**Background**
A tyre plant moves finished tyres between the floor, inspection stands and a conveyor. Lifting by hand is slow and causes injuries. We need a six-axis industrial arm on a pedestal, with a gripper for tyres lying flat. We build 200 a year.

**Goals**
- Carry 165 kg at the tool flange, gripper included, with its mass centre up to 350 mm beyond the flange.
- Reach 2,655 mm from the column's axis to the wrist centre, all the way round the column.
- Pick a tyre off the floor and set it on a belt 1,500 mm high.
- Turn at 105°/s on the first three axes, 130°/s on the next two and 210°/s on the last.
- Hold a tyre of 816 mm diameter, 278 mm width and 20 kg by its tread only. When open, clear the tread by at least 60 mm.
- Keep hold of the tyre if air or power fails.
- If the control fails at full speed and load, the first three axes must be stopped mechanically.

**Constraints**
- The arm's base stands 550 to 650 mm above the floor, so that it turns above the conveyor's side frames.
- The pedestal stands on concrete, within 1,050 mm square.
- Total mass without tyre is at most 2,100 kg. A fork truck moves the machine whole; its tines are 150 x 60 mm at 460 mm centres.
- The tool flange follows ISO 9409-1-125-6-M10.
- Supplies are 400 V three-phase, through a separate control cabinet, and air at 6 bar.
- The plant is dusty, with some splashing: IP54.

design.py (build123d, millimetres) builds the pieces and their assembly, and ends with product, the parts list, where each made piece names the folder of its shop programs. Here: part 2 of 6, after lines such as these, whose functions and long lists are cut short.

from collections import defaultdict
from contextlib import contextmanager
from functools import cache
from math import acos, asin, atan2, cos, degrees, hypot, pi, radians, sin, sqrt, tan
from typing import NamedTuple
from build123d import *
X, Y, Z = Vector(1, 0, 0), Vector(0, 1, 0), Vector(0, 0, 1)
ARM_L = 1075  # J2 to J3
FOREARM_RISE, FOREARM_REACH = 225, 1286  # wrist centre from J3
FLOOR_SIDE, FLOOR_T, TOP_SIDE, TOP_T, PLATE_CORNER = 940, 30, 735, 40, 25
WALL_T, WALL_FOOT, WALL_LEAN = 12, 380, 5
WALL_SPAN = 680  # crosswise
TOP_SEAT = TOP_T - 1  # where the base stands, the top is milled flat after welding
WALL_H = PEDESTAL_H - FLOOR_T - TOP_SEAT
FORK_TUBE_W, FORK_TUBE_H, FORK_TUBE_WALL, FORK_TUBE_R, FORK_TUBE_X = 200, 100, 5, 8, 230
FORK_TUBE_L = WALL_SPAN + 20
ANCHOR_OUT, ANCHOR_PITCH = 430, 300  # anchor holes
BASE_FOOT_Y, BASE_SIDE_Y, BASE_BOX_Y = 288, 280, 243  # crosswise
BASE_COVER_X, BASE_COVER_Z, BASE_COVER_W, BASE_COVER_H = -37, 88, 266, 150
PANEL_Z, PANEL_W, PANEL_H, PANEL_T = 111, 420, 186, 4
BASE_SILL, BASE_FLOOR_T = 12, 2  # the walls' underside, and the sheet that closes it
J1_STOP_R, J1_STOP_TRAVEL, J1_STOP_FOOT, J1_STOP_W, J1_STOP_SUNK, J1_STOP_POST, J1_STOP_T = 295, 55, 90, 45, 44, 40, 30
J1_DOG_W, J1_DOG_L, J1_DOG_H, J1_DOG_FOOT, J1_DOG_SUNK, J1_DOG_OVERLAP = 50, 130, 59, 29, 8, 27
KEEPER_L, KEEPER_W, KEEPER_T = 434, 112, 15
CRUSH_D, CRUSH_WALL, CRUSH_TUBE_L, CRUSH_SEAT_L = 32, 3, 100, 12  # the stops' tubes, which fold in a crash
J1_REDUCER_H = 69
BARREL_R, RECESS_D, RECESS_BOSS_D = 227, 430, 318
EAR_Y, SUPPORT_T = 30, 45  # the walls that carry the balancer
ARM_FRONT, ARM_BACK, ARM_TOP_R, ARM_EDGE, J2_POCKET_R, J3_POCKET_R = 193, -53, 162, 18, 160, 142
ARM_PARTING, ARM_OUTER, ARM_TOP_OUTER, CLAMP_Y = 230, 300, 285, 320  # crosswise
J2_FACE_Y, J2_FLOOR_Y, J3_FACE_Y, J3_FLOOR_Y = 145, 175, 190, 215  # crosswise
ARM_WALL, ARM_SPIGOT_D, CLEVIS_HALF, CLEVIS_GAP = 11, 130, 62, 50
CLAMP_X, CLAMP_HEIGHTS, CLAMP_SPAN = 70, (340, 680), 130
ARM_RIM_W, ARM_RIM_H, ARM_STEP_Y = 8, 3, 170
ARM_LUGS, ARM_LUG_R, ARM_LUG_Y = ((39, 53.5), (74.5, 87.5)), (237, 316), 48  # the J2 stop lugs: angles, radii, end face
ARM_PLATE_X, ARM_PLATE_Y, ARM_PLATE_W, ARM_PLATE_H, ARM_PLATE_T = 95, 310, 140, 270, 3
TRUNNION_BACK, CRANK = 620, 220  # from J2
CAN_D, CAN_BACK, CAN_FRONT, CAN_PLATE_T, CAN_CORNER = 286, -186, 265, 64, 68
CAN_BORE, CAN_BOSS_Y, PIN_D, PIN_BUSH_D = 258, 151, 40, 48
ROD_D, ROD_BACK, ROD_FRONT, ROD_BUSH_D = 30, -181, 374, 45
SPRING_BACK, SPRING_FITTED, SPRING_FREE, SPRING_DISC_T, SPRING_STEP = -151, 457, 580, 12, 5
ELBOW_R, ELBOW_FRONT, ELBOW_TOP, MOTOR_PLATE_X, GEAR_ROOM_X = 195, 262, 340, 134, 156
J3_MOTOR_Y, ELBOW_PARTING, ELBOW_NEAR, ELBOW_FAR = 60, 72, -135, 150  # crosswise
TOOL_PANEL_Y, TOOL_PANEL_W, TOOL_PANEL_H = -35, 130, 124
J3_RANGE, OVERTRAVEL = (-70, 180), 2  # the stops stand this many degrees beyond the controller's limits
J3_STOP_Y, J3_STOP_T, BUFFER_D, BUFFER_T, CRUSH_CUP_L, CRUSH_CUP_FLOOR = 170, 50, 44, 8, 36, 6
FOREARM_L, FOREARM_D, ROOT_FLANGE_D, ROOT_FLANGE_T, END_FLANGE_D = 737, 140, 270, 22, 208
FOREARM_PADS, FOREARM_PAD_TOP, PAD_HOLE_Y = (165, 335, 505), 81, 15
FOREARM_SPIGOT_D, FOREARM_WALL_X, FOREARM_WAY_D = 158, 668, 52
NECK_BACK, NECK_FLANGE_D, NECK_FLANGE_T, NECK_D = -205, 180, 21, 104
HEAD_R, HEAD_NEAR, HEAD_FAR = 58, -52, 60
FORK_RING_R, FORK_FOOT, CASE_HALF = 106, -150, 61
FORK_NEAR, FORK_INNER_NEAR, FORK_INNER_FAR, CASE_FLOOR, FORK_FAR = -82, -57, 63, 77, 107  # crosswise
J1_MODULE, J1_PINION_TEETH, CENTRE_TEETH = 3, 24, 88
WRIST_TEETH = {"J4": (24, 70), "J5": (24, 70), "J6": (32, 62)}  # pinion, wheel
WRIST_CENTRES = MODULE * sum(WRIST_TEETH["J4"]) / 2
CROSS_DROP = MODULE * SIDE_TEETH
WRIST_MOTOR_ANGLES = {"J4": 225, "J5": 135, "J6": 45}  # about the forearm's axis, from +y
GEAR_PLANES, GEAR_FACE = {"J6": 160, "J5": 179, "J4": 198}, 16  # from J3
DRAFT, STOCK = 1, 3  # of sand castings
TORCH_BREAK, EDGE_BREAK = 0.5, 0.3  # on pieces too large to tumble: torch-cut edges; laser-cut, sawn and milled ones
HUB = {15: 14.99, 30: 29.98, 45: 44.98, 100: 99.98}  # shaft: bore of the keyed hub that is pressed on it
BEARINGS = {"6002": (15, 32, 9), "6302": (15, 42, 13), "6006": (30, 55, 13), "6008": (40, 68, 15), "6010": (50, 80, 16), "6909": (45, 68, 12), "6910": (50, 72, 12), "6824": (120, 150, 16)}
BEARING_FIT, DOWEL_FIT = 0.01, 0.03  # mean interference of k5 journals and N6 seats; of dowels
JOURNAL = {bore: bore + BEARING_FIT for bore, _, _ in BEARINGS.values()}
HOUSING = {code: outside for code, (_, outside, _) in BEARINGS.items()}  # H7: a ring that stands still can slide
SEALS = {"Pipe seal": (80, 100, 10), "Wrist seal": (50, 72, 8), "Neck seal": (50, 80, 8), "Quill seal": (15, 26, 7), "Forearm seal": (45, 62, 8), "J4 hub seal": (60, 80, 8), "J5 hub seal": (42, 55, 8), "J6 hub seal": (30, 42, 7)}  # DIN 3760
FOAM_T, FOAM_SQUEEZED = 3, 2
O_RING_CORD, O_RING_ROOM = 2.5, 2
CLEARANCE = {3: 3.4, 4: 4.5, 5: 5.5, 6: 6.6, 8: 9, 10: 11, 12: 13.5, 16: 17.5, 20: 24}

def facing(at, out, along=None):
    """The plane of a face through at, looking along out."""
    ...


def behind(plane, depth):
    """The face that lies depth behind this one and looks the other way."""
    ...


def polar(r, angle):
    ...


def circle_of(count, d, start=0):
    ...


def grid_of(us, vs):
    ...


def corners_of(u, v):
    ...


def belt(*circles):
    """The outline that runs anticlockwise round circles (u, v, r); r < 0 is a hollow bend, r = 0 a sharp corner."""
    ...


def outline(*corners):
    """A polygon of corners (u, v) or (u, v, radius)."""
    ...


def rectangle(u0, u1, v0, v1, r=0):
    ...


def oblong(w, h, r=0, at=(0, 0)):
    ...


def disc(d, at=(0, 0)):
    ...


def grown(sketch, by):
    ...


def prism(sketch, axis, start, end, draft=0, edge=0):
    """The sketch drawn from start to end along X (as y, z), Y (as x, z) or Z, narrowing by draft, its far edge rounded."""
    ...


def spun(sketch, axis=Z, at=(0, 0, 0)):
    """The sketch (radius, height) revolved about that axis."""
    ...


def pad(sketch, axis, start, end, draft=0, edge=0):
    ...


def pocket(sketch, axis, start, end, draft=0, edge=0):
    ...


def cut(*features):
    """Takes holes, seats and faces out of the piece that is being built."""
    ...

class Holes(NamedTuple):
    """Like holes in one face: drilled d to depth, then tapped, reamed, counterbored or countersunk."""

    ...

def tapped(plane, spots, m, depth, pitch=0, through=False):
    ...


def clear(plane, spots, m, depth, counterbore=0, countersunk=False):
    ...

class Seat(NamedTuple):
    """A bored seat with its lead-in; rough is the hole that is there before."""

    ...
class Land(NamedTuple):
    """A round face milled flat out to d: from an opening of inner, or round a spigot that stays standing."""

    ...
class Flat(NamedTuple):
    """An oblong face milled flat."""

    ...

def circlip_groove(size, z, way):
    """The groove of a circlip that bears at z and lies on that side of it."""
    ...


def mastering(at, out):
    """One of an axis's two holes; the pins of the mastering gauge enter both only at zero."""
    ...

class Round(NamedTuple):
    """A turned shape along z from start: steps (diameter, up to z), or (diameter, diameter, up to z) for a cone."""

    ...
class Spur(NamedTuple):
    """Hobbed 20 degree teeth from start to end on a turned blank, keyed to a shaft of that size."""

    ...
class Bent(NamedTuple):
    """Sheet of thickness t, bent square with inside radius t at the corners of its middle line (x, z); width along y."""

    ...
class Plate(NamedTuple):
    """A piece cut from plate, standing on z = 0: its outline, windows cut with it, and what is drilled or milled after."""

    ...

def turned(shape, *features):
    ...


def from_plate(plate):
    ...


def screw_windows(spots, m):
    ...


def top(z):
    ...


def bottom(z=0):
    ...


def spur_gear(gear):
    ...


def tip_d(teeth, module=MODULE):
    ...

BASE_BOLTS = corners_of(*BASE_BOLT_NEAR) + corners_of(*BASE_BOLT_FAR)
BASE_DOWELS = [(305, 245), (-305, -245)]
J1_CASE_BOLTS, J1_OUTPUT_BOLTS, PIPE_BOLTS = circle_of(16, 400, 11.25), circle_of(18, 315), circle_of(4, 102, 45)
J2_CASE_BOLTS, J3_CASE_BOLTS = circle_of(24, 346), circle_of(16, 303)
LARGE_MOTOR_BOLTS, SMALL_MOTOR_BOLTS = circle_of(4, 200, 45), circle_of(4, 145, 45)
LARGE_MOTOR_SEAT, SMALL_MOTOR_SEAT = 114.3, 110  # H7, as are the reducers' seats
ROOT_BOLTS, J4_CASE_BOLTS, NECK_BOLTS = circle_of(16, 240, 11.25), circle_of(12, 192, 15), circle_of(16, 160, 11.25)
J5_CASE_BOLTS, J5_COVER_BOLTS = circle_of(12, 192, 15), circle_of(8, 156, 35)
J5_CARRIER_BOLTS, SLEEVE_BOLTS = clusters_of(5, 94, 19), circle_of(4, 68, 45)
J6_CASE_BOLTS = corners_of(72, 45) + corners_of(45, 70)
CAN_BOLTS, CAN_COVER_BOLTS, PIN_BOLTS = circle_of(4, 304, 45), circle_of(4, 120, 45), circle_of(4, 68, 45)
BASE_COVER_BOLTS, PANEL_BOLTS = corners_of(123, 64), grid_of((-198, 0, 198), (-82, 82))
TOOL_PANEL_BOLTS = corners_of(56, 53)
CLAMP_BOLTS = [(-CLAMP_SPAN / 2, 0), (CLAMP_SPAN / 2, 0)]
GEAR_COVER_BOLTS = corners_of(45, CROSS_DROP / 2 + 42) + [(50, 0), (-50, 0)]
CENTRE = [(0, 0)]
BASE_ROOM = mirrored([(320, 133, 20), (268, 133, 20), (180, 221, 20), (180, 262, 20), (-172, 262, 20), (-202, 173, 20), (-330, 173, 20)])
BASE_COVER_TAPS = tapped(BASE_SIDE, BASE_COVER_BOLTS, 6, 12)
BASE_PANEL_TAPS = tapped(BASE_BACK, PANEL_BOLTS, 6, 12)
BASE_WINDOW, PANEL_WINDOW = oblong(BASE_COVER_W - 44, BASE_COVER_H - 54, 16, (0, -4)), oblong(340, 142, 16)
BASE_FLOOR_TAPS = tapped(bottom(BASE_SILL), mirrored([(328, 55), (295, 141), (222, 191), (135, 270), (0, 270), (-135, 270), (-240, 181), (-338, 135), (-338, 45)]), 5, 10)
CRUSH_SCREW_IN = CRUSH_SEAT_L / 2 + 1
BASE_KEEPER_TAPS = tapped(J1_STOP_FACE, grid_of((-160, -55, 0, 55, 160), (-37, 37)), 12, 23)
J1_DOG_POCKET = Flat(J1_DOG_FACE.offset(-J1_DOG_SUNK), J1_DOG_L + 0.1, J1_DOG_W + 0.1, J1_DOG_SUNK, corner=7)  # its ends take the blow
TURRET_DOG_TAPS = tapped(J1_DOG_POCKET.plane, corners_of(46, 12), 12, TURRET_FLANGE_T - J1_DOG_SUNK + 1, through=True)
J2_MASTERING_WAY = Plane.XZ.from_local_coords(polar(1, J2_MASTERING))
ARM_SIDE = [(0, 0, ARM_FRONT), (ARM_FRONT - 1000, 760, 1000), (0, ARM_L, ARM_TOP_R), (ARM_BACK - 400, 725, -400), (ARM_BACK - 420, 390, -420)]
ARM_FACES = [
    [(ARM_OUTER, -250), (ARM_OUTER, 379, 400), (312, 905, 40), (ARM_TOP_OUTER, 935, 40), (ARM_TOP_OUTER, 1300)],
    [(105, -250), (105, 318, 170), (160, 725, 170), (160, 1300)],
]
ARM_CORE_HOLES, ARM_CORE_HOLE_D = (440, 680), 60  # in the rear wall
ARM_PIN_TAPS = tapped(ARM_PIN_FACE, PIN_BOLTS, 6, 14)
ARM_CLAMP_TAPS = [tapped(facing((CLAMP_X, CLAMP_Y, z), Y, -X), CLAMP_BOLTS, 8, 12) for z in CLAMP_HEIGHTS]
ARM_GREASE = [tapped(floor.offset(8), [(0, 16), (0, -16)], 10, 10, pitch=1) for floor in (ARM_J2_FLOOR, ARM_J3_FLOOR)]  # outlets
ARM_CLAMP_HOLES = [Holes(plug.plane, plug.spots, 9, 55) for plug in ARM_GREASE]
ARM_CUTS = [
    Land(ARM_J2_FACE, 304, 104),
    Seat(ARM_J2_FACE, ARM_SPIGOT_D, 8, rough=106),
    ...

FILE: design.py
ARM_PLATE_TAPS = tapped(facing((ARM_PLATE_X, ARM_PLATE_Y, sum(CLAMP_HEIGHTS) / 2), Y), corners_of(ARM_PLATE_W / 2 - 12, ARM_PLATE_H / 2 - 12), 6, 9)
ARM_MASTERING = [mastering(Y * 70 + J2_MASTERING_WAY * 313, J2_MASTERING_WAY), mastering((0, ARM_FACES[1][-1][0], ARM_L - 295), -Y)]
ARM_JIG_HOLES = [ARM_PIN_TAPS, *ARM_CLAMP_TAPS, ARM_PLATE_TAPS, *ARM_GREASE, *ARM_MASTERING]


def bolt_pocket(rim, turn):
    """One of the three pockets between the ribs of an arm's disc."""
    rib, hub = 15, 50
    apex = rib / sin(radians(60))
    wedge = outline((apex, 0), (apex + 200, -200 * sqrt(3)), (apex + 200, 200 * sqrt(3)))
    sector = ((disc(2 * rim) & wedge) - disc(2 * hub)).face()
    corners = [v for v in sector.vertices() if abs(v.Y) > 1]
    return sector.fillet_2d(18, corners).rotate(Axis.Z, turn)


def arm_half(face_line, wall):
    """The arm from its parting out to one broad face (y, z), with that face's edges rounded; less wall all round."""
    out = 1 if face_line[0][0] > ARM_PARTING else -1
    side = prism(belt(*[(x, z, r - wall) for x, z, r in ARM_SIDE]), Y, ARM_PARTING, ARM_PARTING + 140 * out, DRAFT)
    front = outline((ARM_PARTING, face_line[0][1]), *[(y - out * wall, *more) for y, *more in face_line], (ARM_PARTING, face_line[-1][1]))
    half = (side & prism(front, X, -300, 300)).solid()
    broad = [f for f in half.faces() if abs(f.normal_at().Y) > 0.5 and abs(f.center().Y - ARM_PARTING) > 1]
    edges = [e for f in broad for e in f.edges()]
    return half.fillet(ARM_EDGE - wall, [e for e in edges if sum(e.is_same(other) for other in edges) == 1])


@cache
def arm_room(wall=ARM_WALL):
    """The hollow between the two discs."""
    with BuildPart() as room:
        add([arm_half(face_line, wall) for face_line in ARM_FACES])
        for z, rim, sweep, face in ((0, J2_POCKET_R, BARREL_R, J2_FACE_Y), (ARM_L, J3_POCKET_R, ELBOW_R, J3_FACE_Y)):
            pocket(disc(2 * (rim + wall), (0, z)), Y, 90, 330)
            pocket(disc(2 * (sweep + wall) + 14, (0, z)), Y, 90, face + 3 + wall)
        pocket(rectangle(-300, 300, -300, 140 + wall), Y, 90, 330)
        pocket(rectangle(-300, 300, ARM_L - 120 - wall, ARM_L + 300), Y, 90, 330)
        pocket(rectangle(-300, 300, ARM_L - 295 - wall, ARM_L), Y, 90, ARM_STEP_Y + wall)
    return room.part


@cache
def lower_arm_casting():
    elbow = (0, ARM_L)
    with BuildPart() as arm:
        add([arm_half(face_line, 0) for face_line in ARM_FACES])
        pocket(disc(2 * BARREL_R + 14), Y, 100, J2_FACE_Y + 3, 2)  # room for the turret's barrel
        pocket(disc(2 * ELBOW_R + 14, elbow), Y, 150, J3_FACE_Y + 3, 2)
        pad(disc(298), Y, J2_FACE_Y + 4, J2_FACE_Y - STOCK, 3)
        pad(disc(264, elbow), Y, J3_FACE_Y + 4, J3_FACE_Y - STOCK, 3)
        shoulders = [(-78, -320), (-49, -210, 8), (4, -215, 6), (7, -283, 18), (116, -255, 18), (94, -197, 6), (137, -164, 6), (225, -266), (225, -100), (-160, -100)]
        pocket(Pos(*elbow) * outline(*shoulders), Y, 155, ARM_STEP_Y, 3)  # the step under the elbow
        for centre, r, y in (((0, 0), J2_POCKET_R, ARM_OUTER), (elbow, J3_POCKET_R, ARM_TOP_OUTER)):
            pad(disc(2 * (r + ARM_RIM_W), centre), Y, y - 12, y + ARM_RIM_H, 3, edge=2)
        inner, outer = ARM_LUG_R
        for start, end in ARM_LUGS:
            lug = prism(outline(*[(*polar(r, a), 8) for r, a in ((inner, start), (outer, start), (outer, end), (inner, end))]), Y, 190, ARM_LUG_Y, DRAFT, edge=4)
            add(lug & prism(outline((0, 40), (260, 40), (260, 112), (ARM_FRONT - 10, 189), (0, 189)), Z, 0, 400))
        clevis = belt((-CRANK, 0, 60), (-150, -80, 12), (-150, 80, 12))
        for side in (1, -1):
            pad(clevis, Y, ARM_PARTING, ARM_PARTING + side * CLEVIS_HALF, DRAFT, edge=8)
        pad(disc(90, (-CRANK, 0)), Y, ARM_PARTING + CLEVIS_HALF - 8, ARM_PARTING + CLEVIS_HALF + 2 + STOCK, 3)
        pocket(rectangle(-300, -175, -120, 120), Y, ARM_PARTING - CLEVIS_GAP / 2, ARM_PARTING + CLEVIS_GAP / 2)
        for turn in (0, 120, 240):
            pocket(bolt_pocket(J2_POCKET_R, turn), Y, ARM_OUTER + ARM_RIM_H + 1, J2_FLOOR_Y + 2, 1.5, edge=6)
            pocket(Pos(*elbow) * bolt_pocket(J3_POCKET_R, turn - 90), Y, ARM_TOP_OUTER + 12, J3_FLOOR_Y + 2, 1.5, edge=6)
        pocket(disc(70), Y, ARM_OUTER + ARM_RIM_H + 1, J2_FLOOR_Y + 10, 1.5, edge=6)
        pocket(disc(70, elbow), Y, ARM_TOP_OUTER + ARM_RIM_H + 1, J3_FLOOR_Y + 10, 1.5, edge=6)
        pocket(disc(110), Y, J2_FACE_Y - STOCK, J2_FACE_Y + 10, 3)
        pocket(disc(110, elbow), Y, J3_FACE_Y - STOCK, J3_FACE_Y + 10, 3)
        for z in CLAMP_HEIGHTS:
            pad(belt(*[(CLAMP_X + u, z, 15) for u, _ in CLAMP_BOLTS]), Y, ARM_OUTER - 4, CLAMP_Y, 3)
        pad(oblong(ARM_PLATE_W + 4, ARM_PLATE_H + 4, 8, (ARM_PLATE_X, sum(CLAMP_HEIGHTS) / 2)), Y, ARM_OUTER - 4, ARM_PLATE_Y, 3)
        add(arm_room(), mode=Mode.SUBTRACT)
        for z in ARM_CORE_HOLES:
            pocket(disc(ARM_CORE_HOLE_D, (ARM_PARTING, z)), X, -70, 0)
    return arm.part


def make_lower_arm():
    with BuildPart() as arm:
        add(lower_arm_casting())
        cut(*ARM_CLAMP_HOLES, *ARM_CUTS, *ARM_JIG_HOLES)
    return arm.part


# ================================================================ elbow housing
ELBOW_ROOT_FACE = facing((ELBOW_FRONT, 0, FOREARM_RISE), X)
ELBOW_PANEL_FACE = facing((ELBOW_FRONT, TOOL_PANEL_Y, 0), X)
J3_MOTOR_FACE, J3_CASE_FACE = facing((0, J3_MOTOR_Y, 0), -Y), facing((0, ELBOW_FAR, 0), Y, -Z)
WRIST_MOTOR_FACES = {axis: facing(Vector(MOTOR_PLATE_X, *polar(WRIST_CENTRES, angle)) + Z * FOREARM_RISE, -X) for axis, angle in WRIST_MOTOR_ANGLES.items()}
ELBOW_PAD_Z, ELBOW_PAD_HOLES, ELBOW_BOSS_TOP = 56, (183, 245), 366
ELBOW_ROOT_TAPS = tapped(ELBOW_ROOT_FACE, ROOT_BOLTS, 10, 21)
ELBOW_PANEL_TAPS = tapped(ELBOW_PANEL_FACE, TOOL_PANEL_BOLTS, 5, 12)
ELBOW_J3_TAPS = tapped(J3_CASE_FACE, J3_CASE_BOLTS, 12, 31)
ELBOW_J3_MOTOR_TAPS = tapped(J3_MOTOR_FACE, LARGE_MOTOR_BOLTS, 12, 24)
ELBOW_MOTOR_TAPS = {axis: tapped(face, SMALL_MOTOR_BOLTS, 8, 15) for axis, face in WRIST_MOTOR_FACES.items()}
J3_STOP_FACE = facing((0, J3_STOP_Y, 0), Y, Z)  # places on it are (z, x)
J3_STOP_BOLTS, J3_STOP_DOWELS = [(264, 204), (264, 240), (228, 182), (198, 204)], [(257, 172), (203, 234)]
ELBOW_DATUMS, ELBOW_DATUM_Y = [polar(198, angle) for angle in (149, 240)], ELBOW_FAR - 30  # bosses on the disc's rim
ELBOW_STOP_DOWELS = Holes(J3_STOP_FACE, J3_STOP_DOWELS, 20 - DOWEL_FIT, 31, reamed=True)
ELBOW_STOP_TAPS = tapped(J3_STOP_FACE, J3_STOP_BOLTS, 12, 28)
J3_MOTOR_SEAT = Seat(J3_MOTOR_FACE, LARGE_MOTOR_SEAT, 6, rough=94)
TOOL_WINDOW = oblong(90, 84, 12)
GEAR_ROOM = outline(*[(y, FOREARM_RISE + z, 14) for y, z in ((-120, -102), (126, -102), (126, 56), (82, 99), (-76, 99), (-120, 56))])
CABLE_ROOM = outline((163, 108, 8), (163, -40, 60), (112, -142, 8), (243, -86, 8), (243, 84, 8), (222, 108, 8))
ELBOW_CABLE_WAY, ELBOW_CABLE_WAY_D = (22, 55), 36  # into the room behind the tool panel
ELBOW_OUTLET = tapped(top(ELBOW_TOP), [(214, 60)], 10, 17, pitch=1, through=True)  # of the wrist gears' grease
ELBOW_GREASE = [  # inlet and outlet of J3, inlet of the wrist gears
    tapped(facing((0, ELBOW_PARTING, 0), -Y), [(0, 112), (45, 103)], 10, 10, pitch=1),
    tapped(facing((MOTOR_PLATE_X + 2, 0, 0), -X), [(58, -145)], 10, 22, pitch=1, through=True),
]
ELBOW_CLAMP_HOLES = [  # the first pair are J3's grease ways; the others only clamp the casting on the mill
    Holes(ELBOW_GREASE[0].plane, ELBOW_GREASE[0].spots, 9, 30),
    Holes(ELBOW_GREASE[0].plane, [polar(182, a) for a in (60, 75, 90)], 9, 82),
    Holes(facing((ELBOW_FRONT, 0, 0), X), grid_of((-112, 45), (-25, 25)), 9, 24),
    Holes(facing((MOTOR_PLATE_X, 0, 0), -X), grid_of((-112, 45), (-25, 25)), 9, 34),
]
ELBOW_PLUGS = [tapped(holes.plane.offset(-sunk), holes.spots, 10, 16, pitch=1) for holes, sunk in zip(ELBOW_CLAMP_HOLES[2:], (0, 10))]  # they close the cable room
ELBOW_CUTS = [
    Land(ELBOW_ROOT_FACE, ROOT_FLANGE_D + 4, 136),
    Seat(ELBOW_ROOT_FACE, FOREARM_SPIGOT_D, 10, rough=142),
    Seat(ELBOW_ROOT_FACE.offset(-10), 148, 23, rough=142, lead=0),
    ELBOW_ROOT_TAPS,
    Seat(ELBOW_ROOT_FACE.offset(GEAR_ROOM_X - ELBOW_FRONT), HOUSING["6002"], 9),
    Seat(ELBOW_ROOT_FACE.offset(GEAR_ROOM_X - 9 - ELBOW_FRONT), 27, 2, lead=0),
    Flat(ELBOW_PANEL_FACE, TOOL_PANEL_W + 4, TOOL_PANEL_H + 4),
    ELBOW_PANEL_TAPS,
    Flat(facing((MOTOR_PLATE_X, 0, FOREARM_RISE + 68), -X), 276, 140),
    Flat(facing((MOTOR_PLATE_X, -67, FOREARM_RISE - 69), -X), 142, 138),
    *[Seat(face, SMALL_MOTOR_SEAT, 6, rough=56) for face in WRIST_MOTOR_FACES.values()],
    *ELBOW_MOTOR_TAPS.values(),
    Land(J3_CASE_FACE, 336, 260),
    Seat(J3_CASE_FACE, 284, 16, rough=264),
    ELBOW_J3_TAPS,
    Flat(J3_STOP_FACE.shift_origin((203, J3_STOP_Y, 214)), 136, 114),
    ELBOW_STOP_TAPS,
    ELBOW_STOP_DOWELS,
    Flat(J3_MOTOR_FACE, 182, 182),
    J3_MOTOR_SEAT,
    ELBOW_J3_MOTOR_TAPS,
]
ELBOW_JIG_HOLES = [
    *ELBOW_GREASE,
    ELBOW_OUTLET,
    *ELBOW_PLUGS,
    mastering((0, ELBOW_PARTING, -182), -Y),
    tapped(facing((0, ELBOW_NEAR - 8, 0), -Y), grid_of(ELBOW_PAD_HOLES, (ELBOW_PAD_Z, -ELBOW_PAD_Z)), 10, 12),  # for the user's equipment
    tapped(top(ELBOW_BOSS_TOP), grid_of(ELBOW_PAD_HOLES, (-60, 60)), 10, 15),
    Holes(facing((ELBOW_PAD_HOLES[1], -75, ELBOW_BOSS_TOP - 10), -Y), CENTRE, 8, 5),
]


@cache
def elbow_casting():
    parting, front, crown = ELBOW_PARTING, ELBOW_FRONT - 2, FOREARM_RISE + 62
    box = outline((146, ELBOW_TOP, 10), (146, -30, 120), (120, -92, 60), (77, -128, 10), (95, -172, 10), (front, -98, 12), (front, ELBOW_TOP, 10))
    with BuildPart() as elbow:
        pad(box, Y, parting, ELBOW_NEAR, DRAFT, edge=5)
        pad(box, Y, parting, ELBOW_FAR - 8, DRAFT, edge=5)
        for side, y in ((-1, ELBOW_NEAR), (1, ELBOW_FAR - 8)):  # the shoulders of the gear case
            pocket(outline((y + side * 5, crown - 5), (y + side * 5, ELBOW_TOP + 10), (y - side * 63, ELBOW_TOP + 10)), X, 100, 300)
        pad(disc(2 * ELBOW_R), Y, parting, ELBOW_FAR - 2, DRAFT, edge=5)
        pad(disc(332), Y, ELBOW_FAR - 4, ELBOW_FAR + STOCK, 3)
        pad(oblong(178, 178, 12), Y, parting, J3_MOTOR_Y - STOCK, 3)
        for spot in ELBOW_DATUMS:
            pad(disc(44, spot), Y, parting, ELBOW_DATUM_Y, DRAFT, edge=5)
        low, high = FOREARM_RISE - 136, FOREARM_RISE + 136
        pad(outline((-136, low, 14), (2, low, 14), (2, FOREARM_RISE), (136, FOREARM_RISE, 14), (136, high, 14), (-136, high, 14)), X, MOTOR_PLATE_X - STOCK, GEAR_ROOM_X)
        pad(rectangle(-10, 136, low + 40, FOREARM_RISE + 20, 6), X, MOTOR_PLATE_X + 2, GEAR_ROOM_X)
        pad(disc(ROOT_FLANGE_D, (0, FOREARM_RISE)), X, 230, ELBOW_FRONT + STOCK)
        pad(oblong(TOOL_PANEL_W, TOOL_PANEL_H, 8, (TOOL_PANEL_Y, 0)), X, 245, ELBOW_FRONT + STOCK)
        pad(rectangle(230, front - 4, FOREARM_RISE - 75, FOREARM_RISE + 84, 6), Y, -100, ELBOW_NEAR - 4)
        for z in (ELBOW_PAD_Z, -ELBOW_PAD_Z):
            pad(belt((164, z, 14), (242, z, 14)), Y, ELBOW_NEAR + 6, ELBOW_NEAR - 8, 3)
        for spot in grid_of(ELBOW_PAD_HOLES, (-60, 60)):
            pad(disc(28, spot), Z, ELBOW_TOP - 10, ELBOW_BOSS_TOP, 2)
        pad(outline((148, 280, 8), (148, 244, 8), (216, 148, 8), (257, 148, 8), (257, 280, 8)), Y, ELBOW_FAR - 14, J3_STOP_Y + STOCK, DRAFT)  # seat of the J3 stop
        pocket(GEAR_ROOM, X, GEAR_ROOM_X, 230)
        pocket(disc(144, (0, FOREARM_RISE)), X, 229, ELBOW_FRONT + STOCK)
        for axis, face in WRIST_MOTOR_FACES.items():
            pocket(disc(tip_d(WRIST_TEETH[axis][0]) + 8, (face.origin.Y, face.origin.Z)), X, MOTOR_PLATE_X - STOCK, GEAR_PLANES[axis] + GEAR_FACE + 4)
        pocket(CABLE_ROOM, Y, -120, 58)
        pocket(rectangle(200, 243, -84, 84, 8), Y, 50, 126)
        pocket(Pos(TOOL_PANEL_Y, 0) * TOOL_WINDOW, X, 235, ELBOW_FRONT + STOCK)
        pocket(disc(ELBOW_CABLE_WAY_D, ELBOW_CABLE_WAY), X, 140, 170)
        add(spun(outline((0, 95), (172, 95, 6), (172, 108, 6), (134, 108), (134, ELBOW_FAR + STOCK), (0, ELBOW_FAR + STOCK)), Y), mode=Mode.SUBTRACT)  # J3 gear room
        pocket(disc(98), Y, J3_MOTOR_Y - STOCK, 96)
    return elbow.part


def make_elbow_housing():
    with BuildPart() as elbow:
        add(elbow_casting())
        cut(*ELBOW_CLAMP_HOLES, *ELBOW_CUTS, *ELBOW_JIG_HOLES)
    return elbow.part


# ================================================================ forearm
FOREARM_ROOT, FOREARM_END = facing((0, 0, 0), -X), facing((FOREARM_L, 0, 0), X)
FOREARM_SPIGOT_L = 8
FOREARM_ROOT_HOLES = clear(FOREARM_ROOT.offset(STOCK + 2), ROOT_BOLTS, 10, ROOT_FLANGE_T + 2 * STOCK + 4)
FOREARM_END_TAPS = tapped(FOREARM_END, J4_CASE_BOLTS, 8, 13)
FOREARM_PAD_TAPS = tapped(top(FOREARM_PAD_TOP), grid_of(FOREARM_PADS, (-PAD_HOLE_Y, PAD_HOLE_Y)), 8, 13)
FOREARM_BOLT_FACE = Land(behind(FOREARM_ROOT, ROOT_FLANGE_T), ROOT_FLANGE_D + 4, 218, spigot=True)
FOREARM_NOSE, FOREARM_WALL = FOREARM_ROOT.offset(FOREARM_SPIGOT_L), facing((FOREARM_WALL_X, 0, 0), X)
ROOT_BEARING_X, WAVE_SPRING_H = 4, 3
FOREARM_GREASE = [tapped(facing((691, *polar(83, angle)), (-0.6, *polar(1, angle))), CENTRE, 10, 19, pitch=1, through=True) for angle in (-50, 50)]  # inlet and outlet of J4
FOREARM_JIG_HOLES = [FOREARM_PAD_TAPS, *FOREARM_GREASE, mastering((FOREARM_L - 9, 0, END_FLANGE_D / 2), Z)]
FOREARM_CUTS = [
    Land(FOREARM_NOSE, 172, 46),
    Land(FOREARM_ROOT, ROOT_FLANGE_D + 4, FOREARM_SPIGOT_D - 0.05, FOREARM_SPIGOT_L, spigot=True),
    Seat(FOREARM_NOSE, SEALS["J4 hub seal"][1], 9, rough=FOREARM_WAY_D - 2),
    Seat(FOREARM_NOSE.offset(-9), HOUSING["6909"], ROOT_BEARING_X + BEARINGS["6909"][2] + WAVE_SPRING_H - 1, rough=FOREARM_WAY_D - 2),
    Land(FOREARM_END, END_FLANGE_D + 4, 128),
    Seat(FOREARM_END, 150, 9, rough=132),
    Seat(FOREARM_WALL, SEALS["Forearm seal"][1], 9, rough=FOREARM_WAY_D - 2),
    FOREARM_END_TAPS,
]


@cache
def forearm_casting():
    tube, root, end, tip = FOREARM_D / 2, ROOT_FLANGE_D / 2, END_FLANGE_D / 2, FOREARM_L + STOCK
    back = -FOREARM_SPIGOT_L - STOCK
    way, wall = FOREARM_WAY_D / 2, FOREARM_WALL_X
    skin = [(81, back), (83, -STOCK, 2), (root, -STOCK), (root, ROOT_FLANGE_T + 2), (82, ROOT_FLANGE_T + 2, 12), (73, 58, 40), (73, 72, 2), (78, 77, 2), (78, 94, 2), (tube, 101, 2)]
    skin += [(tube, 607, 2), (76, 617, 2), (76, 633, 2), (tube, 644, 2), (tube, 670, 8), (92, 707, 10), (end, 717, 3), (end, tip), (67, tip)]
    bore = [(67, 698, 10), (58, 680, 10), (58, wall, 5), (way, wall), (way, wall - 15), (58, wall - 15, 8), (58, 28, 10), (way, 28), (way, back)]  # the wall shuts J4's grease in
    with BuildPart() as forearm:
        add(spun(outline(*skin, *bore), X))
        for x in FOREARM_PADS:
            pad(belt((x, -PAD_HOLE_Y, 13), (x, PAD_HOLE_Y, 13)), Z, 60, FOREARM_PAD_TOP, 3)
    return forearm.part


def make_forearm():
    with BuildPart() as forearm:
        add(forearm_casting())
        cut(FOREARM_ROOT_HOLES, FOREARM_BOLT_FACE, *FOREARM_CUTS, *FOREARM_JIG_HOLES)
    return forearm.part


# ================================================================ wrist
NECK_FACE, HEAD_NEAR_FACE, HEAD_FAR_FACE = facing((NECK_BACK, 0, 0), -X), facing((0, HEAD_NEAR, 0), -Y), facing((0, HEAD_FAR, 0), Y)
QUILL_FRONT, QUILL_REAR = 71, 164  # the J5 quill's two bearings, back from the wrist centre
NECK_BOSS_X, NECK_BOSS_Y = -108, -56
NECK_GROOVE = circlip_groove(80, QUILL_REAR + BEARINGS["6010"][2], 1)._replace(plane=facing((0, 0, 0), -X))
NECK_GREASE = [tapped(face, CENTRE, 10, 24, pitch=1, through=True) for face in (facing((NECK_BOSS_X, NECK_BOSS_Y, 0), -Y), facing((0, 15, HEAD_R), Z))]  # inlet and outlet of J5 and the upper mitres
NECK_PAD_X, NECK_PAD_Z, NECK_PAD_SIDE = -138, 47, 40  # a rubber pad on each side keeps fork and tool off the neck
NECK_PAD_TAPS = [tapped(facing((NECK_PAD_X, 0, side * NECK_PAD_Z), Z * side), grid_of([-11], (-11, 11)), 5, 8.5) for side in (1, -1)]
NECK_PAD = Plate(oblong(NECK_PAD_SIDE, NECK_PAD_SIDE, 4), 5, screw_windows(NECK_PAD_TAPS[0].spots, 5))
NECK_JIG_HOLES = [*NECK_GREASE, *NECK_PAD_TAPS, mastering((NECK_BACK + 10, 0, NECK_FLANGE_D / 2), Z), mastering((0, -15, HEAD_R), Z)]
NECK_FRONT_SEAT = Seat(facing((-QUILL_REAR, 0, 0), -X), HOUSING["6008"], QUILL_REAR - QUILL_FRONT + 5, rough=64)
NECK_CARRIER_TAPS = tapped(HEAD_NEAR_FACE, J5_CARRIER_BOLTS, 8, 14)

NECK_BOLT_FACE = Land(behind(NECK_FACE, NECK_FLANGE_T), NECK_FLANGE_D + 4, 142, spigot=True)
NECK_CUTS = [
    Land(NECK_FACE, NECK_FLANGE_D + 4, 60),
    Seat(NECK_FACE, 100, 7, rough=62),
    Seat(NECK_FACE.offset(-7), HOUSING["6010"], -QUILL_REAR - NECK_BACK - 7, rough=62),
    clear(NECK_FACE, NECK_BOLTS, 8, NECK_FLANGE_T + STOCK),
    Land(HEAD_NEAR_FACE, 2 * HEAD_R + 4, 56),
    Seat(HEAD_NEAR_FACE, 68, 30, rough=62),
    NECK_CARRIER_TAPS,
    Land(HEAD_FAR_FACE, 2 * HEAD_R + 4, 56),
    Seat(HEAD_FAR_FACE, HOUSING["6910"], 21, rough=62),
]


@cache
def neck_casting():
    r, flange, seat = NECK_D / 2, NECK_FLANGE_D / 2, NECK_BACK + NECK_FLANGE_T
    with BuildPart() as neck:
        add(spun(outline((0, NECK_BACK - STOCK), (flange, NECK_BACK - STOCK), (flange, seat + 2), (61, seat + 2, 6), (r, -163, 30), (r, -100, 60), (43, -66, 20), (43, -20), (0, -20)), X))
        add(spun(outline((0, HEAD_NEAR - STOCK), (HEAD_R, HEAD_NEAR - STOCK), (HEAD_R, 36, 20), (46, 52, 10), (46, HEAD_FAR + STOCK), (0, HEAD_FAR + STOCK)), Y))
        pad(disc(28, (NECK_BOSS_X, 0)), Y, -40, NECK_BOSS_Y, 3)
        for side in (1, -1):  # rib to the head, and the pads' flats
            pad(rectangle(NECK_BOSS_X, -36, 30, r + 1, 4), Z, 0, side * 20, 2, edge=2)
            pocket(oblong(NECK_PAD_SIDE + 8, NECK_D, 0, (NECK_PAD_X, 0)), Z, side * (r + 3), side * NECK_PAD_Z, 15)
        pocket(disc(NECK_FRONT_SEAT.rough), X, NECK_BACK - 10, -14)  # gear room
        pocket(disc(70), X, 3 - QUILL_FRONT, -14)
        pocket(disc(62), Y, HEAD_NEAR - 10, HEAD_FAR + 10)
        pocket(disc(72), Y, -36, 35)
    return neck.part


def make_wrist_neck():
    with BuildPart() as neck:
        add(neck_casting())
        cut(NECK_BOLT_FACE, *NECK_CUTS, NECK_FRONT_SEAT, NECK_GROOVE, *NECK_JIG_HOLES)
    return neck.part


def make_neck_pad():
    return from_plate(NECK_PAD)


FORK_RING_FACE, FORK_FOOT_FACE = facing((0, FORK_NEAR, 0), -Y), bottom(FORK_FOOT)
FORK_CASE_FACE = facing((0, FORK_FAR, -CROSS_DROP / 2), Y)
SLEEVE_FACES = [facing((0, CASE_FLOOR, z), Y) for z in (0, -CROSS_DROP)]
CASE_H = 2 * (-FORK_FOOT - CROSS_DROP / 2)
FORK_RING_TAPS = tapped(FORK_RING_FACE, J5_CASE_BOLTS, 8, FORK_INNER_NEAR - FORK_NEAR + 3)
FORK_FOOT_TAPS = tapped(FORK_FOOT_FACE, J6_CASE_BOLTS, 8, 15)
FORK_COVER_TAPS = tapped(FORK_CASE_FACE, GEAR_COVER_BOLTS, 6, 14)
FORK_SLEEVE_TAPS = [tapped(face, SLEEVE_BOLTS, 5, 7.5) for face in SLEEVE_FACES]
SLEEVE_PILOT, SLEEVE_FLANGE_D, SLEEVE_CORE, J5_PILOT_L, BRIDGE_R = 51, 78, 44, 16, 31
FORK_GREASE = [tapped(facing((side * 33, 0, -85), (side * 1.55, 0, 1)), CENTRE, 10, 14, pitch=1, through=True) for side in (1, -1)]  # inlet and outlet of J6 and the lower mitres
FORK_JIG_HOLES = [*FORK_GREASE, mastering((0, FORK_NEAR + 12, FORK_RING_R), Z), mastering((-66, 0, FORK_FOOT + 7), -X)]
FORK_CUTS = [
    Land(FORK_RING_FACE, 2 * FORK_RING_R + 4, 140),
    Seat(FORK_RING_FACE, 160, J5_PILOT_L + O_RING_ROOM, rough=142),
    Seat(FORK_RING_FACE.offset(-J5_PILOT_L - O_RING_ROOM), 150, FORK_INNER_NEAR - FORK_NEAR - J5_PILOT_L - O_RING_ROOM, rough=142, lead=0),
    FORK_RING_TAPS,
    Flat(FORK_CASE_FACE, 2 * CASE_HALF + 4, CASE_H + 10),
    *[Seat(face.offset(STOCK), SLEEVE_FLANGE_D + 4, STOCK, rough=SLEEVE_CORE - 2, lead=0) for face in SLEEVE_FACES],
    *[Seat(face, SLEEVE_PILOT + 6, O_RING_ROOM, rough=SLEEVE_CORE - 2) for face in SLEEVE_FACES],
    Seat(SLEEVE_FACES[0], SLEEVE_PILOT + 0.2, CASE_FLOOR - FORK_INNER_FAR + 1, rough=SLEEVE_CORE - 2, lead=0),  # this sleeve is centred by the neck's bearing
    Seat(SLEEVE_FACES[1], SLEEVE_PILOT, CASE_FLOOR - 10, rough=SLEEVE_CORE - 2, lead=0),
    *FORK_SLEEVE_TAPS,
    FORK_COVER_TAPS,
    Flat(facing((0, (FORK_NEAR + FORK_FAR) / 2, FORK_FOOT), -Z), 180, 200),
    Seat(FORK_FOOT_FACE, 110, 7, rough=52),
    FORK_FOOT_TAPS,
]
BRIDGE_ROOM = belt((-32, -124, 8), (32, -124, 8), (0, -CROSS_DROP, 21))


@cache
def fork_casting():
    foot = FORK_FOOT - STOCK
    with BuildPart() as fork:
        pad(disc(2 * FORK_RING_R), Y, FORK_INNER_NEAR - 10, FORK_NEAR - STOCK, DRAFT)
        pad(disc(2 * FORK_RING_R), Y, FORK_INNER_NEAR - 10, FORK_INNER_NEAR, DRAFT, edge=4)
        leg = outline((-84, -56), (-74, -112), (-66, -112), (-66, foot), (66, foot), (66, -112), (74, -112), (84, -56))
        pad(leg, Y, FORK_INNER_NEAR - 10, FORK_INNER_NEAR)
        pad(leg, Y, FORK_INNER_NEAR - 10, FORK_NEAR + 2, DRAFT)
        pad(belt((-66, foot, 0), (66, foot, 0), (56, -140, 10), (0, -CROSS_DROP, BRIDGE_R), (-56, -140, 10)), Y, FORK_INNER_NEAR, FORK_INNER_FAR)  # bridge round the J6 mitres
        for side in (1, -1):  # bolt lugs
            pad(outline((-87, foot), (87, foot), (87, -124, 8), (74, -113, 8), (-74, -113, 8), (-87, -124, 8)), Y, side * 31, side * 59)
        half, crown = CASE_HALF + 1, FORK_FOOT + CASE_H + 1
        pad(outline((-half, foot), (half, foot), (half, crown, 31), (-half, crown, 31)), Y, FORK_INNER_FAR, FORK_FAR + STOCK, DRAFT)
        pocket(disc(146), Y, FORK_NEAR - STOCK, FORK_INNER_NEAR, 2)
        pocket(BRIDGE_ROOM, Y, -45, 45)
        for z in (0, -CROSS_DROP):  # gear rooms
            pocket(disc(104, (0, z)), Y, FORK_FAR + STOCK, CASE_FLOOR + STOCK, 2)
        pocket(disc(SLEEVE_CORE), Y, CASE_FLOOR + STOCK, FORK_INNER_FAR, 2)
        pocket(disc(SLEEVE_CORE, (0, -CROSS_DROP)), Y, 0, FORK_FAR)
        pocket(disc(54), Z, foot, -CROSS_DROP - 6)
    return fork.part


def make_wrist_fork():
    with BuildPart() as fork:
        add(fork_casting())
        cut(*FORK_CUTS, *FORK_JIG_HOLES)
    return fork.part


# ================================================================ balancer castings
CAN_FRONT_FACE, CAN_BACK_FACE = facing((CAN_FRONT, 0, 0), X), facing((CAN_BACK, 0, 0), -X)
CAN_BOSS_FACES = [facing((0, side * CAN_BOSS_Y, 0), Y * side) for side in (-1, 1)]
CAN_FLANGE_T = 37
CAN_CLAMP_HOLES = Holes(CAN_FRONT_FACE.offset(STOCK), CAN_BOLTS, 9, CAN_FLANGE_T + STOCK + 1)
CAN_FRONT_TAPS = tapped(CAN_FRONT_FACE, CAN_BOLTS, 16, CAN_FLANGE_T + 1, through=True)
CAN_COVER_TAPS = tapped(CAN_BACK_FACE, CAN_COVER_BOLTS, 8, 19, through=True)
CAN_CUTS = [
    Land(CAN_FRONT_FACE, 352, CAN_BORE - 6),
    Seat(CAN_FRONT_FACE, 266, 6, rough=CAN_BORE),
    Land(CAN_BACK_FACE, 224, 84),
    *[Land(face, 130) for face in CAN_BOSS_FACES],
    *[Seat(face, PIN_BUSH_D, 28) for face in CAN_BOSS_FACES],
]


@cache
def can_casting():
    r, bore, mouth = CAN_D / 2, CAN_BORE / 2, CAN_FRONT + STOCK
    with BuildPart() as can:
        add(spun(outline((0, CAN_BACK - STOCK), (108, CAN_BACK - STOCK), (109, CAN_BACK + 1), (r - 1, CAN_BACK + 2, 32), (r - 1, mouth), (0, mouth)), X))
        pad(oblong(CAN_D, CAN_D, CAN_CORNER), X, mouth, CAN_FRONT - CAN_FLANGE_T)
        for side in (1, -1):
            add(spun(outline((0, 100), (86, 100), (62, CAN_BOSS_Y + STOCK), (0, CAN_BOSS_Y + STOCK)), Y * side))
        add(spun(outline((0, CAN_BACK - 10), (45, CAN_BACK - 10), (45, CAN_BACK + 18), (bore, CAN_BACK + 18, 16), (bore, mouth), (0, mouth)), X), mode=Mode.SUBTRACT)
    return can.part


def make_balancer_can():
    with BuildPart() as can:
        add(can_casting())
        cut(*CAN_CUTS, CAN_FRONT_TAPS, CAN_COVER_TAPS)
    return can.part


SPRING_SEAT = SPRING_BACK + SPRING_FITTED - CAN_FRONT  # of the outer spring in the front plate, whose axis is z
INNER_SEAT = SPRING_SEAT + 2 * SPRING_STEP
CAN_PLATE_HOLES = clear(top(CAN_PLATE_T), CAN_BOLTS, 16, CAN_PLATE_T + STOCK, counterbore=19)
CAN_PLATE_VENTS = Holes(top(CAN_PLATE_T), circle_of(4, 102, 45), 9, CAN_PLATE_T - INNER_SEAT + 2)
ROD_GREASE_Z, ROD_GREASE_SLANT, ROD_GREASE_L = 35, 35, 40  # a slanted way from the front face to the bush's grooves
ROD_GREASE_OUT = Vector(0, *polar(1, 90 - ROD_GREASE_SLANT))
ROD_GREASE_TAP = tapped(facing(Vector(0, ROD_BUSH_D / 2, ROD_GREASE_Z) + ROD_GREASE_OUT * ROD_GREASE_L, ROD_GREASE_OUT), CENTRE, 10, 15, pitch=1)
ROD_GREASE_WAY = Holes(ROD_GREASE_TAP.plane, CENTRE, 5, ROD_GREASE_L)
CAN_PLATE_CUTS = [
    Land(bottom(), 352, 266 - 0.2, 5, spigot=True),
    Land(top(CAN_PLATE_T + 1), 84),
    Seat(top(CAN_PLATE_T + 1), ROD_BUSH_D, CAN_PLATE_T - 8, rough=0),
    CAN_PLATE_HOLES,
]


@cache
def can_plate_casting():
    with BuildPart() as plate:
        pad(oblong(CAN_D, CAN_D, CAN_CORNER), Z, -STOCK, CAN_PLATE_T, DRAFT, edge=6)
        pad(disc(272), Z, -STOCK, -5, 3)
        pad(disc(80), Z, CAN_PLATE_T, CAN_PLATE_T + 1 + STOCK, 3)
        seats = [(126, SPRING_SEAT, 3), (93, SPRING_SEAT), (92, SPRING_SEAT + SPRING_STEP), (70.5, SPRING_SEAT + SPRING_STEP), (69.5, INNER_SEAT), (43, INNER_SEAT, 4)]
        add(spun(outline((0, -5), (127, -5), *seats, (41, 10), (0, 10))), mode=Mode.SUBTRACT)  # each step centres a spring
    return plate.part


def make_balancer_front_plate():
    with BuildPart() as plate:
        add(can_plate_casting())
        cut(CAN_PLATE_VENTS, *CAN_PLATE_CUTS, ROD_GREASE_TAP, ROD_GREASE_WAY)
    return plate.part


# ================================================================ pedestal
WALL_HEAD = WALL_FOOT - WALL_H * tan(radians(WALL_LEAN))
TOP_PLATE_TAPS = tapped(top(TOP_SEAT), BASE_BOLTS, 20, TOP_T, through=True)
TOP_PLATE_DOWELS = Holes(top(TOP_SEAT), BASE_DOWELS, 16 - DOWEL_FIT, 24, reamed=True)
TOP_PLATE_HOLES = Holes(top(TOP_T), corners_of(250, 100), 9, TOP_T + 1)  # they clamp it on the mill
TOP_PLATE_SEATS = [Flat(facing((0, side * (BASE_FOOT_Y - 56), TOP_SEAT), Z), TOP_SIDE + 24, 124, TOP_T - TOP_SEAT) for side in (1, -1)]
ANCHORS = corners_of(ANCHOR_OUT, ANCHOR_PITCH) + corners_of(ANCHOR_PITCH, ANCHOR_OUT)
FLOOR_PLATE = Plate(oblong(FLOOR_SIDE, FLOOR_SIDE, PLATE_CORNER), FLOOR_T, [disc(300)], [clear(top(FLOOR_T), ANCHORS, 20, FLOOR_T)._replace(sink_d=CLEARANCE[20] + 2 * TORCH_BREAK)], TORCH_BREAK)
TOP_PLATE = Plate(oblong(TOP_SIDE, TOP_SIDE, PLATE_CORNER), TOP_T, [disc(200)], [TOP_PLATE_HOLES, *TOP_PLATE_SEATS, TOP_PLATE_TAPS, TOP_PLATE_DOWELS], TORCH_BREAK)
SIDE_WALL = Plate(
    outline((-WALL_FOOT, 0), (WALL_FOOT, 0), (WALL_HEAD, WALL_H), (-WALL_HEAD, WALL_H)),
    WALL_T,
    [oblong(FORK_TUBE_W, 2 * FORK_TUBE_H, FORK_TUBE_R, (side * FORK_TUBE_X, 0)) for side in (1, -1)],
)
END_WALL = Plate(oblong(WALL_SPAN, (WALL_H - WALL_T * sin(radians(WALL_LEAN))) / cos(radians(WALL_LEAN))), WALL_T)


def make_floor_plate():
    return from_plate(FLOOR_PLATE)


def make_top_plate():
    with BuildPart() as plate:
        add(from_plate(TOP_PLATE))
        chamfer(plate.edges().filter_by(Axis.Y).filter_by_position(Axis.Z, TOP_SEAT - 0.1, TOP_SEAT + 0.1), EDGE_BREAK)  # where the seats run out
    return plate.part


def make_side_wall():
    return from_plate(SIDE_WALL)


def make_end_wall():
    with BuildPart() as wall:
        add(from_plate(END_WALL))
        chamfer(wall.edges().filter_by(Axis.Y).group_by(Axis.Z)[-1], EDGE_BREAK)  # the pedestal's corners; the other edges lie in welds
    return wall.part


def box_tube(w, h, wall, r, length, edge=0):
    with BuildPart() as tube:
        with BuildSketch():
            RectangleRounded(w, h, r)
            RectangleRounded(w - 2 * wall, h - 2 * wall, r - wall, mode=Mode.SUBTRACT)
        extrude(amount=length)
        if edge:
            chamfer(tube.edges().filter_by(Plane.XY), edge)
    return tube.part


def make_fork_tube():
    return box_tube(FORK_TUBE_W, FORK_TUBE_H, FORK_TUBE_WALL, FORK_TUBE_R, FORK_TUBE_L, EDGE_BREAK)


# ================================================================ covers, panels and harness clamps
SOCKETS = {"Power socket": (130, 62), "Signal socket": (130, 42), "Battery box": (130, 120), "Tool socket": (76, 46), "Air socket": (76, 32)}
SOCKET_H, SOCKET_EAR, SOCKET_BACK = 31, 4, 12
BASE_SOCKETS = {"Power socket": (-100, 40), "Signal socket": (-100, -23), "Battery box": (105, 10)}  # across
TOOL_SOCKETS = {"Tool socket": (0, 24), "Air socket": (0, -25)}
AIR_INLET = (-10, -58)
BOARD_W, BOARD_H, BOARD_T, BOARD_AT, BOARD_STAND = 60, 70, 1.6, (0, 10), 10
BOARD_PLUG_X, BOARD_PLUG_PITCH = 18, 5
BOARD_HOLES = corners_of(BOARD_W / 2 - 5, BOARD_H / 2 - 5)


def socket_screws(name, at=(0, 0)):
    return [(at[0] + side * (SOCKETS[name][0] / 2 - 6), at[1]) for side in (1, -1)]


def socket_window(name, at=(0, 0), play=0):
    return oblong(SOCKETS[name][0] - 40 + play, min(SOCKETS[name][1] - 12, 40) + play, 4, at)


PANEL_SOCKET_TAPS = tapped(top(PANEL_T), [s for name, at in BASE_SOCKETS.items() for s in socket_screws(name, at)], 4, PANEL_T + 1, through=True)
PANEL_BOARD_TAPS = tapped(top(PANEL_T), [(BOARD_AT[0] + u, BOARD_AT[1] + v) for u, v in BOARD_HOLES], 3, PANEL_T + 1, through=True)
PANEL_AIR_TAP = tapped(top(PANEL_T), [AIR_INLET], 12, PANEL_T + 1, pitch=1, through=True)
TOOL_SOCKET_TAPS = tapped(top(PANEL_T), [s for name, at in TOOL_SOCKETS.items() for s in socket_screws(name, at)], 4, PANEL_T + 1, through=True)
BASE_COVER = Plate(oblong(BASE_COVER_W, BASE_COVER_H, 6), PANEL_T, screw_windows(BASE_COVER_BOLTS, 6))
CONNECTOR_PANEL = Plate(oblong(PANEL_W, PANEL_H, 8), PANEL_T, screw_windows(PANEL_BOLTS, 6) + [socket_window(*s, 2) for s in BASE_SOCKETS.items()], [PANEL_SOCKET_TAPS, PANEL_BOARD_TAPS, PANEL_AIR_TAP], EDGE_BREAK)
TOOL_PANEL = Plate(oblong(TOOL_PANEL_W, TOOL_PANEL_H, 8), PANEL_T, screw_windows(TOOL_PANEL_BOLTS, 5) + [socket_window(*s, 2) for s in TOOL_SOCKETS.items()], [TOOL_SOCKET_TAPS])
ARM_PLATE = Plate(oblong(ARM_PLATE_W, ARM_PLATE_H, 6), ARM_PLATE_T, screw_windows(ARM_PLATE_TAPS.spots, 6))  # keeps the harness off the casting's skin
BASE_FLOOR = Plate(grown(outline(*BASE_ROOM), 16), BASE_FLOOR_T, screw_windows(BASE_FLOOR_TAPS.spots, 5))
FOAM_GASKETS = {
    name: Plate(cover.sketch, FOAM_T, [window, *screw_windows(taps.spots, taps.thread)])
    for name, cover, window, taps in (
        ("Floor gasket", BASE_FLOOR, outline(*BASE_ROOM), BASE_FLOOR_TAPS),
        ("Base gasket", BASE_COVER, BASE_WINDOW, BASE_COVER_TAPS),
        ("Panel gasket", CONNECTOR_PANEL, PANEL_WINDOW, BASE_PANEL_TAPS),
        ("Tool gasket", TOOL_PANEL, TOOL_WINDOW, ELBOW_PANEL_TAPS),
    )
}
CLAMP_T, CLAMP_W, CLAMP_DEEP, CLAMP_HALF = 3, 40, 30, 38
CABLE_CLAMP = Bent([(side * x, z + CLAMP_T / 2) for side in (-1, 1) for x, z in [(CLAMP_HALF, CLAMP_DEEP), (CLAMP_HALF, 0), (CLAMP_SPAN / 2 + 14, 0)][::side]], CLAMP_T, CLAMP_W)


def make_base_cover():
    return from_plate(BASE_COVER)


def make_connector_panel():
    return from_plate(CONNECTOR_PANEL)


def make_tool_panel():
    return from_plate(TOOL_PANEL)


def make_arm_plate():
    return from_plate(ARM_PLATE)


def make_base_floor():
    return from_plate(BASE_FLOOR)


def make_floor_gasket():
    return from_plate(FOAM_GASKETS["Floor gasket"])


def make_base_gasket():
    return from_plate(FOAM_GASKETS["Base gasket"])


def make_panel_gasket():
    return from_plate(FOAM_GASKETS["Panel gasket"])


def make_tool_gasket():
    return from_plate(FOAM_GASKETS["Tool gasket"])


def make_cable_clamp():
    with BuildPart() as clamp:
        add(CABLE_CLAMP.solid())
        cut(clear(top(CLAMP_T), CLAMP_BOLTS, 8, CLAMP_T))
    return clamp.part


def make_backup_board():
    """Fuses and buffers the battery's 6 V on its way to the six encoders."""
    with BuildPart() as board:
        with BuildSketch():
            Rectangle(BOARD_W, BOARD_H)
            with Locations(*BOARD_HOLES):
                Circle(1.6, mode=Mode.SUBTRACT)
        extrude(amount=BOARD_T)
    return board.part


# ================================================================ hard stops of J1 and J3
def j3_stop_face(circle, angle, j3):
    """The face whose buffer meets the arm's flank, at that angle on one of its arcs, when J3 has turned by j3."""
    x, z, r = circle
    out = Vector(polar(1 if r > 0 else -1, angle))
    spot = (Vector(x, z - ARM_L) + out * (r + BUFFER_T + CRUSH_CUP_L)).rotate(Axis.Z, -j3)
    out = out.rotate(Axis.Z, 180 - j3)
    return facing((spot.Y, spot.X, J3_STOP_T / 2), (out.Y, out.X, 0), (-out.X, out.Y, 0))


# The dog takes the slider along its slot, so that J1 has more than a whole turn, until it meets one of two mild steel tubes.
# A tube bears 64 kN unharmed (the drives' peaks give 42 kN at J1 and 51 at J3) and folds at about 90 kN; after a crash it is renewed.
# J1, at full load and speed, brings 4.8 kJ: 60 of folding take 5.4 kJ, by 193 degrees.
# The dog then pushes with 108 kN: 430 MPa in the post, and 70 kN of lift under the keeper, which gives it 190 MPa.
J1_DOG_HOLES = clear(top(J1_DOG_FOOT), TURRET_DOG_TAPS.spots, 12, J1_DOG_FOOT, counterbore=12.5)
J1_SLIDER_H, J1_SLIDER_FOOT = J1_STOP_SUNK + J1_REDUCER_H + J1_DOG_SUNK - J1_DOG_H + J1_DOG_OVERLAP, J1_STOP_SUNK - 0.1


def shoulders(out, across, width, low, high):
    """Two milled steps that leave a post of that size across standing."""
    return [Flat(facing(out * side * (across / 2 + 25) + Z * low, Z, Z.cross(out)), width, 50, high - low) for side in (1, -1)]


J1_DOG = Plate(oblong(J1_DOG_L, J1_DOG_W, J1_DOG_POCKET.corner), J1_DOG_H, [], [*shoulders(X, J1_DOG_W, J1_DOG_W, J1_DOG_FOOT, J1_DOG_H), J1_DOG_HOLES])
J1_SLIDER = Plate(
    oblong(J1_STOP_FOOT, J1_STOP_W),
    J1_SLIDER_H,
    [],
    [*shoulders(X, J1_STOP_POST, J1_STOP_W, J1_SLIDER_FOOT, J1_SLIDER_H), *shoulders(Y, J1_STOP_T, J1_STOP_W, J1_SLIDER_FOOT, J1_SLIDER_H)],
)
J1_KEEPER = Plate(oblong(KEEPER_L, KEEPER_W, 8), KEEPER_T, [oblong(J1_STOP_POST + 2 * (J1_STOP_TRAVEL + 68), J1_STOP_T + 3, 3)], [clear(top(KEEPER_T), BASE_KEEPER_TAPS.spots, 12, KEEPER_T, countersunk=True)], TORCH_BREAK)
CRUSH_BORE = CRUSH_D - 2 * CRUSH_WALL
CRUSH_TUBE = Round(0, [(CRUSH_D, CRUSH_TUBE_L)], [(CRUSH_BORE, CRUSH_TUBE_L)], edge=0)
CRUSH_TUBE_HOLE = clear(facing((CRUSH_D / 2, 0, CRUSH_SCREW_IN), X), CENTRE, 5, CRUSH_D)

# J3 brings 1.2 kJ, and its load's weight 0.35 more, into a cup of the same section: 17 of folding, 4.5 degrees.
# Two dowels take the 90 kN, with 190 MPa at most on the elbow's holes; the screws only hold the block down.
CRUSH_CUP = Round(0, [(CRUSH_D, CRUSH_CUP_L)], [(0, CRUSH_CUP_FLOOR), (CRUSH_BORE, CRUSH_CUP_L)], edge=0)
CRUSH_CUP_HOLE = clear(top(CRUSH_CUP_FLOOR), CENTRE, 8, CRUSH_CUP_FLOOR, countersunk=True)
J3_STOP_FACES = [j3_stop_face(ARM_SIDE[1], 7, J3_RANGE[0] - OVERTRAVEL), j3_stop_face(ARM_SIDE[3], 14, J3_RANGE[1] + OVERTRAVEL)]
J3_STOP_ENDS = [(*tuple(face.from_local_coords((side * (CRUSH_D / 2 + 3), 0)))[:2], 1) for face in J3_STOP_FACES for side in (-1, 1)]
J3_CUP_TAPS = [tapped(face, CENTRE, 8, 13) for face in J3_STOP_FACES]
J3_CLAMP_LEAN = 25  # it aims the harness under the upper cup
J3_CLAMP_TAPS = tapped(facing((232, 212, J3_STOP_T), Z, polar(1, 180 - J3_CLAMP_LEAN)), CLAMP_BOLTS, 8, 11)
J3_STOP = Plate(
    outline(*J3_STOP_ENDS[:2], (186, 188, 20), (236, 152, 20), *J3_STOP_ENDS[2:], (302, 170, 20), (302, 260, 20)),
    J3_STOP_T,
    [],
    [clear(top(J3_STOP_T), J3_STOP_BOLTS, 12, J3_STOP_T, counterbore=J3_STOP_T / 2), Holes(top(J3_STOP_T), J3_STOP_DOWELS, 20, J3_STOP_T + 1, reamed=True), J3_CLAMP_TAPS, *J3_CUP_TAPS],
)


def make_j1_stop_dog():
    return from_plate(J1_DOG)


def make_j1_stop_slider():
    return from_plate(J1_SLIDER)


def make_j1_stop_keeper():
    return from_plate(J1_KEEPER)


def make_crush_tube():
    return turned(CRUSH_TUBE, CRUSH_TUBE_HOLE)


def make_crush_cup():
    return turned(CRUSH_CUP, CRUSH_CUP_HOLE)


def make_j3_stop():
    return from_plate(J3_STOP)


# ================================================================ J1 drive
CENTRE_GEAR_Z = -11  # in the turret
PIPE_FLANGE_T = 8
CABLE_PIPE = Round(-4, [(89.85, 0), (120, PIPE_FLANGE_T), (80, 189), (80, 76, 195)], [(72, 195)])  # the cone opens the seal's lip as the pipe goes in
PIPE_HOLES = clear(top(PIPE_FLANGE_T), PIPE_BOLTS, 6, PIPE_FLANGE_T)
CENTRE_GEAR = Spur(Round(0, [(JOURNAL[120], 16), (130, 48), (tip_d(CENTRE_TEETH, J1_MODULE), 76), (130, 80), (JOURNAL[120], 96)], [(HUB[100], 96)]), J1_MODULE, CENTRE_TEETH, 48, 76, 100)
J1_PINION = Spur(Round(8, [(56, 146), (tip_d(J1_PINION_TEETH, J1_MODULE), 178)], [(35, 80), (44, 178)]), J1_MODULE, J1_PINION_TEETH, 146, 178, 35)


def make_cable_pipe():
    return turned(CABLE_PIPE, PIPE_HOLES)


def make_centre_gear():
    return spur_gear(CENTRE_GEAR)


def make_j1_pinion():
    return spur_gear(J1_PINION)


# ================================================================ balancer
PIN_HEAD_T, CAN_COVER_T, EYE_T, EYE_BACK = 8, 12, 44, 60
ROD_THREADS = (52, 36)  # lengths at the disc and at the eye; only plain rod runs in the bush
PIN_JOURNAL, BUSH_BORE = PIN_D - 0.08, PIN_D + 0.05  # the bushes close to 40 as they are pressed in
WIPER_D, WIPER_T = 38, 4
PIN_HOLES = clear(top(PIN_HEAD_T), PIN_BOLTS, 6, PIN_HEAD_T, countersunk=True)
PIN_PLUG = tapped(top(PIN_HEAD_T), CENTRE, 10, 10, pitch=1)._replace(depth=73)  # takes a nipple when the bush is greased
PIN_GREASE_WAY = Holes(facing((0, PIN_D / 2, -62), Y), CENTRE, 4, PIN_D / 2)
TRUNNION_PIN = Round(-SUPPORT_T - 27, [(PIN_JOURNAL, 0), (92, PIN_HEAD_T)], edge=1)
